We need a ball screw with a flanged nut for the feed axis of a milling machine. A motor turns the shaft, the nut pushes the table, and the guides stop the nut turning and take all side loads. The axis is level. Plan on 3,000 a year.

The table needs at least 950 mm of travel and 13 m/min from a motor that stops at 1,500 rpm and gives 20 N m continuously. Working thrust is 10 kN either way, and I want 4,000 hours at that thrust and 500 rpm. If somebody crashes the table, the screw must take 55 kN either way without yielding. No backlash on reversal. It runs behind bellows, but some chips get past, and it's greased with a gun every 500 hours. One fitter lifts it out of the crate, so keep it under 17 kg with its packing, and it must be able to sit on the floor without resting on the nut.

The machine is already fixed. The bearing shoulders are 1,235 mm apart. The drive end has a pair of 7007 bearings and needs 110 mm of 35 mm seat, then an M24x1.5 lock nut in the next 16 mm, then a keyed coupling with a 22 mm bore, 34 mm long. The far end has a 6007 and needs 100 mm of seat. The carriage follows DIN 69051-5 form B: 63 mm bore, flange 93 mm across, 14 mm thick and 70 mm over its flats, eight M8 bolts on a 78 mm circle. The nut can be 145 mm long at most, and nothing may stick out of its barrel. We're a general machine shop: no thread grinder, roller or whirler, and our grinders only do round and flat faces.

**Design reasoning**

**What the brief comes down to**

The motor and the table settle the lead. The 63 mm bore, the 145 mm nut and the 35 mm bearings settle the diameters. The shop's lack of thread machines settles the steels. There are two load cases: 10 kN for life and torque, and 55 kN once, in either direction, for strength.

**1. Lead: 10 mm**

At 1,500 rpm a 10 mm lead gives 15 m/min. Torque at 10 kN is 10,000 × 0.010 / (2π × 0.9) = 17.7 N m. A 5 mm lead reaches only 7.5 m/min, and a 20 mm lead needs 35 N m. Both fail.

**2. Shaft: 40 mm**

- A 32 mm shaft can't carry a 35 mm seat.
- A 50 mm shaft weighs about 17 kg between its shoulders alone, even with its groove cut. It would also push the ball returns out through the 63 mm barrel.
- At 40 mm the drive shoulder has a 39.7 mm face, and a 7007 needs 39.6.

The balls are 6.35 mm on a 41.6 mm circle. They leave 35.2 mm free inside, so the loaded nut passes over the 35 mm far journal.

**3. Getting the balls back inside a plain barrel**

A return tube would stand outside the barrel. A return through the nut's wall needs a hole of about 6.6 mm, but only 7.5 mm of steel lies between track and barrel, which leaves under half a millimetre each side. So each turn of balls closes on itself. A deflector lifts each ball over the shaft's crest and drops it into the neighbouring groove, one lead back.

The deflector sits in a blind pocket cut from the bore, with 3.0 mm of steel left behind it. Successive deflectors are 13.33 mm and 120° apart. A ball's path round one circuit is about 135 mm long. Twenty-one balls fill 133 mm of it, and a 22nd would not fit.

**4. Six circuits**

I estimate the dynamic rating at 55 kN, still to be tested. Life is (55/10)³ = 166 million turns, or 5,500 hours at 500 rpm. Rating grows roughly as circuits to the power 0.86, so five circuits give about 47 kN and 3,500 hours, which is too short. Six fit in a 130 mm nut.

**5. No backlash from a single nut**

Two nuts pulled against each other would each need six circuits. One set takes about 85 mm, so two overrun 145 mm. Instead, each groove is a Gothic arch: two arcs of 0.53 ball diameters that touch the ball at 45° on both flanks. The ball size is chosen for each nut, 0.002 mm over the track. I estimate 1.4 kN of preload and 0.4 N m of drag.

**6. Hard tracks without thread grinding**

The usual way is to cut the track soft, quench it and grind out the distortion. This shop can't do the last step, so neither track is quenched after cutting.

- **Shaft:** bar bought induction hardened to 60 HRC, 3.5 mm deep. The groove is cut hard and is 2.4 mm deep, so about 1.1 mm of hard steel stays under its root. The stub lies in the soft core, where thread and keyway cut easily.
- **Nut:** 31CrMoV9, with the track cut first and then nitrided, which needs no quench. Only the outside is ground afterwards.

**7. Thrust path at the drive end**

One way, thrust passes through the shoulder; the groove's centreline stops 6 mm short of it so that it stays a full ring. The other way it passes through the lock nut's thread. At the far end the groove runs out through the shoulder, so the nut can wind on there. That shoulder takes no thrust.

**8. Chips and grease**

A rubbing seal would eat into the motor's spare torque and wear. Behind bellows, I rely on a gap wiper, still untested: an acetal ring at each end of the nut, with a ridge that follows the groove 0.25 mm clear. Two dog-point screws stop each from turning. Grease enters through an M8x1 nipple in the flange's rim and reaches the track by a 3 mm drilling.

**9. Standing on the floor**

Two notched plywood blocks hold the shaft's axis 75 mm up. The nipple reaches 56.5 mm from the axis, so the nut clears the floor however it is turned.

**Making**

- **Shaft:** centred, turned, groove milled on five axes, seats ground, polished. This asks for centre holes, reliefs at the ground shoulders and journals below the groove's root.
- **Nut body:** turned and bored with its track, milled, drilled, tapped, tumbled, nitrided, ground outside, polished. The pockets take the shape a keyseat cutter leaves.
- **Deflectors, 18,000 a year, and wipers, 6,000:** injection moulded in acetal. The deflector's channel opens toward the mould's pull. The wiper's ridge is 0.7 of a turn, so two mould halves can form it; its two peg holes are drilled afterwards.
- **Blocks:** sawn, then the notch routed.
- **Bought:** 126 balls, four M3 x 6 dog-point screws with locking patch, one grease nipple.

**Assembly**

1. Wash the nut body. Slide each deflector along the bore and press it outward into its pocket.
2. Grease the tracks and lay in the balls, one circuit at a time, against a mandrel. Check that none lies between circuits.
3. Fit the wipers, their screws and the nipple.
4. Pass the nut from the mandrel over the far journal and wind it on.
5. Fill with grease, measure drag, play and lead error, oil the shaft and lay it in the blocks.

**Check against the brief**

- **Travel 950 mm:** met. The groove ends at 1,229 mm and the nut is 130 mm long, which leaves 1,099 mm.
- **13 m/min at 1,500 rpm:** met, 15 m/min.
- **20 N m at 10 kN:** 17.7 plus about 0.4 of drag is 18.1 N m. The bearings' friction and the assumed efficiency of 0.9 must be settled before this counts as met. Drag is to be tested.
- **4,000 hours:** 5,500 by estimate; to be tested. That takes a track of class 5. ISO 3408-5 multiplies the rating by 0.9 in class 7 (4,000 hours) and 0.7 in class 10 (1,900), so the class must be settled first.
- **55 kN without yielding:** the steel sections hold. Yield is above 300 MPa in the shaft's core, 1,500 in its skin and 700 in the nut.
  - Lock thread's undercut, 21.7 mm: 55,000 / 370 mm² = 149 MPa, or 171 with the crash's torque. The thread's shear over 8 mm of lock nut is 55,000 / 420 mm² = 131 MPa, and the core yields in shear at about 173.
  - Drive shoulder outside the bearing's corner: 55,000 / 163 mm² = 337 MPa, on hard steel.
  - Nut's barrel where two pockets overlap, counted outside the track: 55,000 / 1,100 mm² = 50 MPa.
  - Keyway's side, 9 mm from the axis, at the crash's 97 N m: 10,800 / 68 mm² = 159 MPa.
  - Shaft buckling: 2.05π²EI/L² on the 35.1 mm root is about 200 kN.
  - The track's static rating is estimated at 150 kN and is to be tested.
- **No backlash:** to be tested on every nut.
- **Under 17 kg with packing:** met, 15.2 kg.
- **Nut clear of the floor:** met, by 18.5 mm.
- **Nut length and machine interfaces:** met; 130 mm, nothing stands out of the barrel, and every seat, thread and flange size is as given.
- **Greasing by gun:** the nipple takes the gun. That a filling lasts 500 hours isn't shown; the grease's life must be worked out.
- **Chips past the bellows:** to be tested.
- **3,000 a year:** missed with the present machines. I estimate 33 hours to mill one shaft's groove, so 3,000 need 99,000 machine hours. That volume needs a whirling machine. The buyer must still say whether to get one or send the shafts out.

**Weak spots**

- A milled and polished track won't reach the class of a ground one. Lead error must be measured on the first pieces, and the buyer must name the error allowed.
- The balls' climb over the crest is a wedge of about 26°, which would lock above a friction of tan 13° = 0.23. Grease should keep it well below that, but it needs testing.
- The wipers stop coarse chips, not fine dust. If the chip test fails, they need a rubbing lip, whose drag must fit in the motor's spare 1.9 N m.
- There are no end stops. Past the far journal the balls spill, and at the drive end the wiper meets the groove's run-out. The machine must stop the table first; the buyer has yet to confirm that it will.
- Thrust can drive the screw backwards. That is harmless on a level axis, but an upright one would need a brake.

design.py (build123d, millimetres) builds the pieces and their assembly, and ends with product, the parts list, where each made piece names the folder of its shop programs. Its other words: bodies: what moves as one, the first standing still; joins: how the copies of a body hold; joints: a tree, each at 0 in the pose drawn; after: joints that move first; lifts_off: kept on by its weight, or free to be pulled out; loose: taken away before the rest moves; order: each copy with the way it comes from, and how far; show: about six seconds of the product at work; comes_out: pulls right out; part_of: the larger machine; yearly: how many are made in a year; spec: the ratings, loads, sizes and flows of such a product; lead: screwed in along its way; tolerances: datums, sizes and fits that matter, by piece.

FILE: design.py
"""Ball screw 40 x 10, right hand, with a flanged nut and six internal ball returns, on its packing blocks."""
from math import asin, atan, ceil, cos, degrees, pi, radians, sin

from build123d import *


# Ball track: a Gothic arch in shaft and nut. In place of thread grinding, the shaft's is cut in bar that is already hard,
# and the nut's is nitrided without a quench; both are polished
SCREW_D = 40
LEAD = 10
BALL_D = 6.35
BALL_CIRCLE_R = 20.8
ARCH_R = 0.53 * BALL_D
CONTACT_ANGLE = 45
BALL_OVERSIZE = 0.002  # the size group is chosen for each nut: no play, and a preload of 1.4 kN
ARCH_OFFSET = (ARCH_R - BALL_D / 2) * sin(radians(CONTACT_ANGLE))
LEAD_ANGLE = degrees(atan(LEAD / (2 * pi * BALL_CIRCLE_R)))
CREST_R, CREST_OVERRUN = 0.6, 0.05  # the rounded edges that returning balls climb, and how far their arcs run past the crest
ARCH_END, LIP_L = 62.5, 3  # beyond this angle from its root the nut's flank goes on straight

# Shaft: z = 0 is the far shoulder
THREAD_L = 1235  # the groove runs out through the far shoulder, so the nut winds on over that journal
GROOVE_END = THREAD_L - 6  # it stops short of the drive shoulder, which stays a full ring
RUN_OUT_R, RUN_OUT_ARC = 12, 35
JOURNAL_D = 35  # ISO 15 seats: a 7007 pair at the drive end, a 6007 at the far end
ABUTMENT_D = 39.7  # face of the drive shoulder: a 7007 needs 39.6
FAR_JOURNAL_L, DRIVE_JOURNAL_L = 100, 110
STUB_D, STUB_L = 22, 50
STUB_Z = THREAD_L + DRIVE_JOURNAL_L
SHAFT_END = STUB_Z + STUB_L
# The stub begins with M24 x 1.5 for a DIN 1804 lock nut: through washer and spacer it clamps the bearings, apart from the coupling
LOCK_THREAD, LOCK_PITCH, LOCK_L = 24, 1.5, 16
UNDERCUT_D, UNDERCUT_W = 21.7, 4  # after DIN 76
HUB_Z = STUB_Z + LOCK_L
CHAMFER = 1
RELIEF_W, RELIEF_DEPTH = 2.5, 0.3
KEY_W, KEY_DEPTH, KEY_L = 6, 3.5, 28  # DIN 6885 keyway
KEY_Z = (HUB_Z + SHAFT_END) / 2
CENTRE_THREAD, CENTRE_PITCH, CENTRE_THREAD_L, CENTRE_DRILL_D, CENTRE_DRILL_L = 8, 1.25, 19, 6.8, 25  # centre holes DIN 332-D M8
CENTRE_SINK_D, CENTRE_ANGLE, CENTRE_CLEAR_D, CENTRE_CLEAR_L = 12.2, 60, 8.4, 6

# Nut body, DIN 69051-5 form B: z = 0 is the flange's outer face
NUT_L = 130
BARREL_D, BARREL_PLAY = 63, 0.01  # g6: an h6 band that begins this far under the housing's size
FLANGE_D, FLANGE_T, FLANGE_FLATS = 93, 14, 70
BOLT_CIRCLE_D, BOLT_HOLE_D = 78, 9
BOLT_ANGLES = [side + a for side in (0, 180) for a in (-45, -15, 15, 45)]
EDGE_BREAK = 0.5
BORE_D = 43
TRACK_Z = 10  # where the track passes under the grease port
RECESS_D = 51
RECESS_DEPTH = 5.5
PORT_X, PORT_Z = 46, FLANGE_T / 2  # seat of the grease nipple
PORT_THREAD, PORT_PITCH, PORT_THREAD_L, PORT_DRILL_D, PORT_DRILL_L = 8, 1, 10, 7, 13  # the standard's M8 x 1
GREASE_WAY_D, GREASE_WAY_Z = 3, 8.5  # past the wiper's recess into the track

# Ball returns: x points outward through the middle of a deflector
CIRCUITS, BALLS_PER_CIRCUIT = 6, 21
RETURN_STEP = LEAD * 4 / 3  # each a third of a turn on from the last
FIRST_RETURN_Z = (NUT_L - (CIRCUITS - 1) * RETURN_STEP) / 2
RETURN_ANGLE, RETURN_LIFT = 35, 2.7  # half the arc of a crossover, and its rise over the crest
CHANNEL_R, MOUTH_R = 3.45, 3.3  # the channel narrows toward its mouths, to lead the balls into the track
CHANNEL_FLARE, CHANNEL_SIDE = 2, 4
MOUTH_TRIM_Y, MOUTH_TRIM_R = 17, 3  # cuts the roof back to a land at each mouth
POCKET_D, POCKET_OFFSET, POCKET_W = 32, 12.5, 18  # blind seat left by a keyseat cutter
DEFLECTOR_W, DEFLECTOR_GAP, DEFLECTOR_TIP_X = 17.8, 0.25, 14.5
WING_ANGLES, WING_PLAY = (25, 60), 0.05  # a wing lies in the idle track on either side and keeps it from turning
DEFLECTOR_BACK_D = POCKET_D + 0.08
RIB_D, RIB_Y, RIB_GRIP = 1.2, 8, 0.3  # two crush ribs a side, and their interference across the pocket
RIB_X, RIB_L, RIB_LEAD_IN = 24, 7, 2  # beyond RIB_X they taper, to enter the pocket
CORING = [(-3, 7.5), (-3, 6.3), (8.5, 1), (13, 1), (13, 7.5)]  # (y, z) beside the channel
CORING_WALL, DRAFT, SIDE_DRAFT = 2, 1, 0.6

# Gap wipers, each pegged by the dog points of two ISO 4028 M3 set screws
WIPER_T, WIPER_GAP, WIPER_PLAY, RIDGE_TURNS = 4, 0.25, 0.2, 0.7
WIPER_D = RECESS_D - WIPER_PLAY
WIPER_ZS = [RECESS_DEPTH - WIPER_T / 2, NUT_L - RECESS_DEPTH + WIPER_T / 2]
SET_SCREW_D, SET_SCREW_L, SET_SCREW_KEY, SET_SCREW_SOCKET = 3, 6, 1.5, 2
DOG_D, DOG_L, DOG_HOLE_D, DOG_HOLE_L = 2, 1.5, 2.2, 2
SET_SCREW_ANGLES = (90, 270)  # through the flange's flats

# Grease nipple DIN 71412 A M8 x 1
NIPPLE_THREAD_L, NIPPLE_AF, NIPPLE_HEX_H, NIPPLE_BORE = 5.5, 9, 3, 2.5
NIPPLE_HEAD = [(0, 3), (3, 3), (2.45, 4.4), (2.45, 5.8), (3.25, 6.8), (3.25, 7.9), (1.6, 10.5), (0, 10.5)]

# Packing blocks
BLOCK_W, BLOCK_H, BLOCK_T = 160, 110, 40
NOTCH_W, NOTCH_FLOOR = 54, 55  # a round floor
BLOCK_XS = [275, 948]

# Dynamic rating in newtons (ISO 3408-5; 150 kN static): the drive shoulder bears it one way, the lock nut's thread the other.
# The machine's bearings and coupling are sized for the working thrust of 10 kN.
THRUST, EFFICIENCY = 55000, 0.9

AXIS_HEIGHT = NOTCH_FLOOR + SCREW_D / 2
NUT_X, NUT_ROLL = 561, 45

FROM_BASE = (Align.CENTER, Align.CENTER, Align.MIN)
FROM_TOP = (Align.CENTER, Align.CENTER, Align.MAX)
ACROSS_TRACK = Plane.XZ.rotated((LEAD_ANGLE, 0, 0))
BOTH_ENDS = [Rot(0, 0, 0), Rot(180, 0, 0)]


def on_track(z, shift=0):
    """The place on the nut's axis at z whose x points at the track; shifted by half a lead, at the land."""
    return Location((0, 0, z), (0, 0, 360 * (z - TRACK_Z - shift) / LEAD % 360))


RETURN_PLACES = [on_track(FIRST_RETURN_Z + k * RETURN_STEP, LEAD / 2) for k in range(CIRCUITS)]
WIPER_PLACES = [on_track(z) * Rot(flip, 0, 0) for z, flip in zip(WIPER_ZS, (180, 0))]
DOG_PLACES = [Rot(0, 0, a) * Location((WIPER_D / 2, 0, z), (0, 90, 0)) for z in WIPER_ZS for a in SET_SCREW_ANGLES]
DOG_HOLES = [WIPER_PLACES[0].inverse() * place for place in DOG_PLACES[:2]]


def shaft_groove(gap=0):
    """The section of the shaft's groove with its rounded edges, less a gap all round; x points outward."""
    with BuildSketch() as groove:
        with Locations((BALL_CIRCLE_R + ARCH_OFFSET, ARCH_OFFSET)):
            Circle(ARCH_R - gap)
        with Locations((BALL_CIRCLE_R + ARCH_OFFSET, -ARCH_OFFSET)):
            Circle(ARCH_R - gap, mode=Mode.INTERSECT)
        with Locations((SCREW_D / 2 + CREST_OVERRUN + gap, 0)):
            Rectangle(ARCH_R + CREST_R, 2 * (ARCH_R + CREST_R), align=(Align.MIN, Align.CENTER))
        fillet(groove.vertices().sort_by_distance((0, 0, 0))[1:3], CREST_R + gap)
    return groove.sketch


def nut_groove(gap=0):
    """The section of the nut's groove, less a gap all round; x points outward."""
    root = degrees(asin(ARCH_OFFSET / (ARCH_R - gap)))
    with BuildSketch() as groove:
        with BuildLine():
            flank = CenterArc((BALL_CIRCLE_R - ARCH_OFFSET, -ARCH_OFFSET), ARCH_R - gap, root, ARCH_END - root)
            lip = flank @ 1 + (flank % 1) * LIP_L
            Line(flank @ 1, lip)
            mirror(about=Plane.XZ)
            Line(lip, (lip.X, -lip.Y))
        make_face()
    return groove.sketch


def track(section, turns):
    """A groove of whole turns, or of a part of one, from +x at z = 0."""
    with BuildPart() as groove:
        with BuildLine() as path:
            for k in range(ceil(turns)):
                Helix(LEAD, min(turns, 1) * LEAD, BALL_CIRCLE_R, center=(0, 0, k * LEAD))
        with BuildSketch(ACROSS_TRACK):
            add(section)
        sweep(path=path.wire(), is_frenet=True)
    return groove.part


def crossover(t):
    """A ball's centre in a deflector: it leaves the track at t = -1, tops the crest at 0, and is one lead back at 1."""
    angle, s = radians(RETURN_ANGLE) * t, max(-1, min(1, t))
    r = BALL_CIRCLE_R + RETURN_LIFT * (1 - abs(s) ** 3) ** 2
    return Vector(r * cos(angle), r * sin(angle), LEAD * (degrees(angle) / 360 - sin(s * pi / 2) / 2))


def circuit():
    """The balls of one closed circuit, evenly spaced through the crossover and round the loaded turn."""
    loop = Edge.make_spline([crossover(angle / RETURN_ANGLE) for angle in range(-180, 180, 3)], periodic=True)
    centres = [loop @ ((k + 0.5) / BALLS_PER_CIRCUIT) for k in range(BALLS_PER_CIRCUIT)]
    return [Pos(centre) for centre in sorted(centres, key=lambda c: -c.X)]  # filled from the crossover outward


def seat(d, shoulder, end, stock):
    """Outline (r, z) of a ground seat, from the relief at its shoulder to its chamfered end."""
    way, r = (1 if end > shoulder else -1), d / 2
    return [(r - RELIEF_DEPTH, shoulder + way * stock), (r - RELIEF_DEPTH, shoulder + way * RELIEF_W / 2),
            (r + stock, shoulder + way * RELIEF_W / 2 * (2 + stock / RELIEF_DEPTH)),
            (r + stock, end - way * (CHAMFER + stock)), (r - CHAMFER, end)]


def shaft_outline(stock=0):
    """Outlines (r, z) of the far seat, the fixed seat, the lock nut's thread and the hub's seat, with grinding stock on seats and shoulders."""
    crest, abutment, thread, undercut = SCREW_D / 2, ABUTMENT_D / 2, LOCK_THREAD / 2, UNDERCUT_D / 2
    far = [*seat(JOURNAL_D, 0, -FAR_JOURNAL_L, stock)[::-1], (crest - EDGE_BREAK - stock, -stock), (crest, EDGE_BREAK)]
    fixed = [(crest, THREAD_L - crest + abutment), (abutment - stock, THREAD_L + stock), *seat(JOURNAL_D, THREAD_L, STUB_Z, stock)]
    lock = [(undercut + EDGE_BREAK, STUB_Z), (undercut, STUB_Z + EDGE_BREAK), (undercut, STUB_Z + UNDERCUT_W - LOCK_PITCH),
            (thread, STUB_Z + UNDERCUT_W), (thread, HUB_Z - CHAMFER), (thread - CHAMFER - stock, HUB_Z + stock)]
    return far, fixed, lock, seat(STUB_D, HUB_Z, SHAFT_END, stock)


def nut_outline(stock=0):
    """The nut's outline (r, z), with grinding stock on the barrel and the flange's seating face."""
    rim = FLANGE_D / 2
    return [(rim - EDGE_BREAK, 0), (rim, EDGE_BREAK), (rim, FLANGE_T - EDGE_BREAK), (rim - EDGE_BREAK - stock, FLANGE_T + stock),
            *seat(BARREL_D - BARREL_PLAY, FLANGE_T, NUT_L, stock)]


def make_shaft():
    section, turns = shaft_groove(), ceil(GROOVE_END / LEAD) + 1
    groove = track(section, turns)
    with BuildPart() as run_out:
        with BuildSketch(ACROSS_TRACK):
            add(section)
        revolve(axis=Axis((BALL_CIRCLE_R + RUN_OUT_R, 0, 0), -ACROSS_TRACK.y_dir), revolution_arc=RUN_OUT_ARC)
    with BuildPart() as shaft:
        with BuildSketch(Plane.XZ):
            Polygon((0, -FAR_JOURNAL_L), *sum(shaft_outline(), []), (0, SHAFT_END), align=None)
        revolve(axis=Axis.Z)
        with BuildSketch(Plane.ZX.offset(STUB_D / 2)):
            with Locations((KEY_Z, 0)):
                SlotOverall(KEY_L, KEY_W)
        extrude(amount=-KEY_DEPTH, mode=Mode.SUBTRACT)
        with Locations(Plane.XY.offset(SHAFT_END), Plane.YX.offset(FAR_JOURNAL_L)):
            CounterSinkHole(CENTRE_CLEAR_D / 2, CENTRE_SINK_D / 2, CENTRE_CLEAR_L, CENTRE_ANGLE)
            Hole(CENTRE_THREAD / 2, CENTRE_THREAD_L)
            Hole(CENTRE_DRILL_D / 2, CENTRE_DRILL_L)
        with Locations((0, 0, GROOVE_END)):
            add(run_out.part, mode=Mode.SUBTRACT)
        with Locations((0, 0, GROOVE_END - turns * LEAD)):
            add(groove, mode=Mode.SUBTRACT)
    return shaft.part


def make_nut_body():
    groove = track(nut_groove(), NUT_L // LEAD)
    with BuildPart() as nut:
        with BuildSketch(Plane.XZ):
            Polygon((0, 0), *nut_outline(), (0, NUT_L), align=None)
        revolve(axis=Axis.Z)
        with Locations((PORT_X, 0, 0)):  # the flange's flats and the nipple's seat
            Box(2 * FLANGE_D, FLANGE_FLATS, NUT_L, align=(Align.MAX, Align.CENTER, Align.MIN), mode=Mode.INTERSECT)
        with Locations(Plane.XY.offset(NUT_L), Plane.YX):
            Hole(RECESS_D / 2, RECESS_DEPTH)
        fillet(nut.edges(Select.LAST).filter_by(GeomType.CIRCLE).sort_by(Axis.Z)[1:-1], EDGE_BREAK)
        Hole(BORE_D / 2)
        with Locations((0, 0, TRACK_Z - LEAD)):
            add(groove, mode=Mode.SUBTRACT)
        with Locations(*[place * Pos(POCKET_OFFSET, 0) for place in RETURN_PLACES]):
            Cylinder(POCKET_D / 2, POCKET_W, mode=Mode.SUBTRACT)
        with Locations(*[Rot(0, 0, a) * Pos(BOLT_CIRCLE_D / 2, 0, FLANGE_T) for a in BOLT_ANGLES]):
            Hole(BOLT_HOLE_D / 2, FLANGE_T)
        with Locations(Plane((PORT_X, 0, PORT_Z), z_dir=(1, 0, 0))):
            Hole(PORT_THREAD / 2, PORT_THREAD_L)
            Hole(PORT_DRILL_D / 2, PORT_DRILL_L)
        with Locations(Plane((PORT_X, 0, GREASE_WAY_Z), z_dir=(1, 0, 0))):
            Hole(GREASE_WAY_D / 2, PORT_X)
        with Locations(*[Plane((0, FLANGE_FLATS / 2, z), z_dir=(0, 1, 0)) for z in WIPER_ZS]):
            Hole(SET_SCREW_D / 2, FLANGE_FLATS)
    return nut.part


def make_channel():
    """The crossover's room: a U that opens toward the shaft, lofted along the balls' path."""
    with BuildPart() as channel:
        for t in [k / 10 for k in range(-15, 16)]:
            along = (crossover(t + 0.01) - crossover(t - 0.01)).normalized()
            radius = MOUTH_R + (CHANNEL_R - MOUTH_R) * max(0, 1 - t ** 4) ** 2
            with BuildSketch(Plane(crossover(t), x_dir=Vector(1, 0, 0) - along * along.X, z_dir=along)):
                with BuildLine():
                    roof = CenterArc((0, 0), radius, CHANNEL_FLARE - 90, 180 - 2 * CHANNEL_FLARE)
                    Polyline(roof @ 1, roof @ 1 + (roof % 1) * CHANNEL_SIDE, roof @ 0 - (roof % 0) * CHANNEL_SIDE, roof @ 0)
                make_face()
        loft()
    return channel.part


def deflector_blank():
    """The deflector's outside: its round back, its two wings and its crush ribs."""
    start, end = WING_ANGLES
    wing = Location((0, 0, LEAD * (0.5 + start / 360)), (0, 0, start)) * track(nut_groove(WING_PLAY), (end - start) / 360)
    with BuildPart() as blank:
        with Locations((POCKET_OFFSET, 0)):
            Cylinder(DEFLECTOR_BACK_D / 2, POCKET_W, rotation=(0, 0, 180))
        with Locations(*BOTH_ENDS):
            add(wing)
        with BuildSketch(Plane.YZ.offset(DEFLECTOR_TIP_X)):
            Rectangle(BORE_D, DEFLECTOR_W)
        extrude(amount=POCKET_D / 2, taper=SIDE_DRAFT, mode=Mode.INTERSECT)
        with Locations(Plane.YZ.offset(RIB_X)), GridLocations(2 * RIB_Y, POCKET_W + RIB_GRIP - RIB_D, 2, 2):
            Cylinder(RIB_D / 2, RIB_L, align=FROM_TOP)
            Cone(RIB_D / 2, RIB_D / 8, RIB_LEAD_IN, align=FROM_BASE)
    return blank.part


def make_deflector():
    blank, channel, inner_r = deflector_blank(), make_channel(), SCREW_D / 2 + DEFLECTOR_GAP
    with BuildPart() as coring:
        with BuildSketch(Plane.YZ.offset(POCKET_OFFSET + POCKET_D / 2 + EDGE_BREAK)) as pocket:
            Polygon(*CORING, align=None)
            fillet(pocket.vertices(), EDGE_BREAK)
        extrude(amount=-POCKET_D / 2, taper=DRAFT)
        Cylinder(inner_r + CORING_WALL, POCKET_W, mode=Mode.SUBTRACT)
    with BuildPart() as deflector:
        add(blank)
        Hole(inner_r)
        add(channel, mode=Mode.SUBTRACT)
        with Locations(*BOTH_ENDS):
            add(coring.part, mode=Mode.SUBTRACT)
            with Locations(Location((0, MOUTH_TRIM_Y, crossover(1).Z), (0, 90, 0))):
                Hole(MOUTH_TRIM_R)
    return deflector.part


def make_wiper(drilled=True):
    ridge = track(shaft_groove(WIPER_GAP), RIDGE_TURNS)
    with BuildPart() as wiper:
        Cylinder(WIPER_D / 2, WIPER_T)
        chamfer(wiper.edges().group_by(Axis.Z)[0], EDGE_BREAK)
        Hole(SCREW_D / 2 + WIPER_GAP)
        with Locations(Location((0, 0, -LEAD * RIDGE_TURNS / 2), (0, 0, -180 * RIDGE_TURNS))):  # its blunt ends push chips along the groove
            add(ridge)
        Box(BARREL_D, BARREL_D, WIPER_T, mode=Mode.INTERSECT)
        if drilled:
            with Locations(*DOG_HOLES):
                Hole(DOG_HOLE_D / 2, DOG_HOLE_L)
    return wiper.part


def make_packing_block():
    with BuildPart() as block:
        with BuildSketch():
            Rectangle(BLOCK_W, BLOCK_H, align=(Align.CENTER, Align.MIN))
            with Locations((0, BLOCK_H)):
                SlotOverall(2 * (BLOCK_H - NOTCH_FLOOR), NOTCH_W, rotation=90, mode=Mode.SUBTRACT)
        extrude(amount=BLOCK_T)
    return block.part


def make_ball():
    with BuildPart() as ball:
        Sphere((BALL_D + BALL_OVERSIZE) / 2)
    return ball.part


def make_set_screw():
    with BuildPart() as screw:
        Cylinder(SET_SCREW_D / 2, SET_SCREW_L - DOG_L, align=FROM_TOP)
        Cylinder(DOG_D / 2, SET_SCREW_L, align=FROM_TOP)
        with BuildSketch():
            RegularPolygon(SET_SCREW_KEY / 2, 6, major_radius=False)
        extrude(amount=-SET_SCREW_SOCKET, mode=Mode.SUBTRACT)
    return screw.part


def make_grease_nipple():
    with BuildPart() as nipple:
        Cylinder(PORT_THREAD / 2, NIPPLE_THREAD_L, align=FROM_TOP)
        with BuildSketch():
            RegularPolygon(NIPPLE_AF / 2, 6, major_radius=False, rotation=30)
        extrude(amount=NIPPLE_HEX_H)
        with BuildSketch(Plane.XZ):
            Polygon(*NIPPLE_HEAD, align=None)
        revolve(axis=Axis.Z)
        with Locations((0, 0, -NIPPLE_THREAD_L)):
            Cylinder(NIPPLE_BORE / 2, NIPPLE_THREAD_L + NIPPLE_HEX_H, align=FROM_BASE, mode=Mode.SUBTRACT)
    return nipple.part


NUT_PLACE = Location((NUT_X, 0, AXIS_HEIGHT), (0, 90, NUT_ROLL))
BALL_PLACES = [NUT_PLACE * place * ball for place in RETURN_PLACES for ball in circuit()]

if __name__ == "__main__":
    ball, deflector, wiper, set_screw, block = make_ball(), make_deflector(), make_wiper(), make_set_screw(), make_packing_block()
    assembly = Compound(children=[
        *[Location((x, 0, 0), (0, 90, 90)) * block for x in BLOCK_XS],  # Packing block
        NUT_PLACE * on_track(GROOVE_END - NUT_X) * Pos(0, 0, -GROOVE_END) * make_shaft(),  # Shaft-1
        NUT_PLACE * make_nut_body(),  # Nut body-1
        *[NUT_PLACE * place * deflector for place in RETURN_PLACES],  # Deflector
        *[place * ball for place in BALL_PLACES],  # Ball
        *[NUT_PLACE * place * wiper for place in WIPER_PLACES],  # Wiper
        *[NUT_PLACE * place * Pos(0, 0, SET_SCREW_L - DOG_L) * set_screw for place in DOG_PLACES],  # Set screw
        NUT_PLACE * Location((PORT_X, 0, PORT_Z), (0, 90, 0)) * make_grease_nipple(),  # Grease nipple-1
    ])


def through_bore(name, at, inward):
    """The step for a piece that comes along the nut's bore, and then outward to its place."""
    way = Vector(0, -at.Y, AXIS_HEIGHT - at.Z).normalized()
    return {"put": [name], "path": [list(way * inward), [NUT_L, 0, 0]]}


def radial(angle):
    """The direction that points out of the nut, at an angle from the grease port."""
    return [0, sin(radians(NUT_ROLL + angle)), -cos(radians(NUT_ROLL + angle))]


BALLS = [f"Ball-{k + 1}" for k in range(len(BALL_PLACES))]
DEFLECTORS = [f"Deflector-{k + 1}" for k in range(CIRCUITS)]
SET_SCREWS = [f"Set screw-{k + 1}" for k in range(len(DOG_PLACES))]
ON_AXIS = [NUT_X, 0, AXIS_HEIGHT]
DEG_PER_MM = 360 / LEAD
OUT_OF_POCKET = POCKET_OFFSET + (POCKET_D - BORE_D) / 2 + 0.5  # a deflector slides along the bore's wall to its pocket
UNPACK = SHAFT_END - BLOCK_XS[1] + LEAD
SHOW_TURN = 230 * DEG_PER_MM
ON_BARREL, ON_STUB = [BARREL_D / 2, 0, NUT_L / 2], [0, -STUB_D / 2, KEY_Z]
ON_FAR_JOURNAL, ON_DRIVE_JOURNAL = ([0, -JOURNAL_D / 2, z] for z in (-FAR_JOURNAL_L / 2, THREAD_L + DRIVE_JOURNAL_L / 2))

product = {
    "name": "Ball screw 40 x 10 with flanged nut",
    "yearly": 3000,
    "part_of": "feed axis of a machine tool",
    "pieces": {
        "Shaft": {"folder": "shaft", "material": "hardened shaft steel", "finish": "polished steel"},
        "Nut body": {"folder": "nut_body", "material": "nitriding steel 31CrMoV9", "finish": "polished steel"},
        "Deflector": {"folder": "deflector", "material": "acetal (POM)", "finish": "white plastic"},
        "Wiper": {"folder": "wiper", "material": "acetal (POM)", "finish": "white plastic"},
        "Packing block": {"folder": "packing_block", "material": "plywood", "finish": "plywood"},
        "Ball": {"bought": f"BALL {BALL_D + BALL_OVERSIZE:g}"},
        "Set screw": {"bought": f"dog point set screw ISO 4028 M{SET_SCREW_D} x {SET_SCREW_L}, with locking patch",
                      "material": "steel", "finish": "blackened steel", "grams": 0.25,
                      "threads": [{"male": True, "d": SET_SCREW_D, "pitch": 0.5, "from": [0, 0, DOG_L - SET_SCREW_L], "to": [0, 0, 0]}]},
        "Grease nipple": {"bought": "grease nipple M8x1, DIN 71412 A, straight", "material": "zinc steel", "finish": "zinc steel", "grams": 4.4,
                          "threads": [{"male": True, "d": PORT_THREAD, "pitch": PORT_PITCH, "from": [0, 0, -NIPPLE_THREAD_L], "to": [0, 0, 0]}]},
    },
    "bodies": {
        "far block": ["Packing block-1"],
        "near block": ["Packing block-2"],
        "shaft": ["Shaft-1"],
        "nut": ["Nut body-1", *DEFLECTORS, *BALLS, "Wiper-1", "Wiper-2", *SET_SCREWS, "Grease nipple-1"],
    },
    "joins": [[name, "Nut body-1", "press"] for name in DEFLECTORS],  # on the crush ribs, keyed by the wings; the balls push them outward
    "joints": [
        # The shaft lies in the notches, where it turns and slides; for the whole stroke both blocks come off its ends.
        # In use the blocks are gone, and the machine's bearings and guides hold shaft and nut
        {"name": "shaft", "type": "turn-slide", "on": "far block", "moves": "shaft", "at": ON_AXIS, "axis": [1, 0, 0],
         "range": [0, UNPACK], "lifts_off": True, "comes_out": True},
        {"name": "unpack", "type": "slide", "on": "far block", "moves": "near block", "at": [BLOCK_XS[1], 0, AXIS_HEIGHT], "axis": [1, 0, 0],
         "range": [0, 2 * UNPACK], "loose": True},
        {"name": "feed", "type": "screw", "on": "shaft", "moves": "nut", "at": ON_AXIS, "axis": [1, 0, 0], "pitch": LEAD, "comes_out": True,
         "range": [-NUT_X * DEG_PER_MM, (GROOVE_END - NUT_L - NUT_X) * DEG_PER_MM], "after": {"shaft.slide": UNPACK, "unpack": 2 * UNPACK}},
    ],
    "order": [
        # Grease and a mandrel keep the balls in until the nut is on the shaft; neither is drawn
        {"group": "nut", "steps": [
            {"put": ["Nut body-1"]},
            *[through_bore(name, (NUT_PLACE * place * Pos(POCKET_OFFSET, 0)).position, OUT_OF_POCKET) for name, place in zip(DEFLECTORS, RETURN_PLACES)],
            *[through_bore(name, place.position, 2 * BALL_D) for name, place in zip(BALLS, BALL_PLACES)],
            {"put": ["Wiper-1"], "from": [-1, 0, 0], "travel": 15},
            {"put": ["Wiper-2"], "from": [1, 0, 0], "travel": 15},
            *[{"put": [f"Set screw-{k + 1}", f"Set screw-{k + 3}"], "from": radial(a), "travel": 15} for k, a in enumerate(SET_SCREW_ANGLES)],
            {"put": ["Grease nipple-1"], "from": radial(0), "travel": 15}]},
        {"group": "screw", "steps": [
            {"put": ["Shaft-1"]},
            {"put": ["@nut"], "from": [-1, 0, 0], "travel": NUT_X + NUT_L + FAR_JOURNAL_L, "lead": LEAD, "at": ON_AXIS}]},
        {"put": ["Packing block-1", "Packing block-2"]},
        {"put": ["@screw"], "from": [0, 0, 1], "travel": BLOCK_H},
    ],
    "tolerances": {  # the ground seats for the machine's nut housing, bearings and coupling
        "Nut body": {"datums": [[-BOLT_CIRCLE_D / 2, 0, FLANGE_T], ON_BARREL], "features": [{"at": ON_BARREL, "size": "h6"}]},
        "Shaft": {"datums": [[0, -(JOURNAL_D + ABUTMENT_D) / 4, THREAD_L], ON_DRIVE_JOURNAL],
                  "features": [{"at": ON_DRIVE_JOURNAL, "size": "h6"}, {"at": ON_FAR_JOURNAL, "size": "h6"}, {"at": ON_STUB, "size": "h7"}]},
    },
    "spec": {
        "size": [FAR_JOURNAL_L + SHAFT_END, BLOCK_W, None],
        "grams": 15200,  # with the blocks, as is the size
        "mates": [["Nut body-1", "ball nut 40", [NUT_X + FLANGE_T, 0, AXIS_HEIGHT], [1, 0, 0]],
                  ["Nut body-1", f"M{PORT_THREAD}x{PORT_PITCH}"], ["Shaft-1", f"M{LOCK_THREAD}x{LOCK_PITCH}"], ["Shaft-1", f"keyed shaft {STUB_D}"],
                  ["Shaft-1", "shaft seat 7007", [THREAD_L, 0, AXIS_HEIGHT], [1, 0, 0]],
                  ["Shaft-1", "shaft seat 6007", [0, 0, AXIS_HEIGHT], [-1, 0, 0]]],
        "loads": [{"on": "Nut body-1", "newtons": THRUST, "way": [1, 0, 0], "at": ON_AXIS},
                  {"joint": "feed", "newton_metres": round(THRUST * LEAD / (2 * pi * EFFICIENCY) / 1000, 1)}],
    },
    "show": [{"move": {"shaft.turn": -turn, "feed": turn}, "seconds": seconds} for turn, seconds in ((SHOW_TURN, 1.5), (-SHOW_TURN, 3), (0, 1.5))],
}
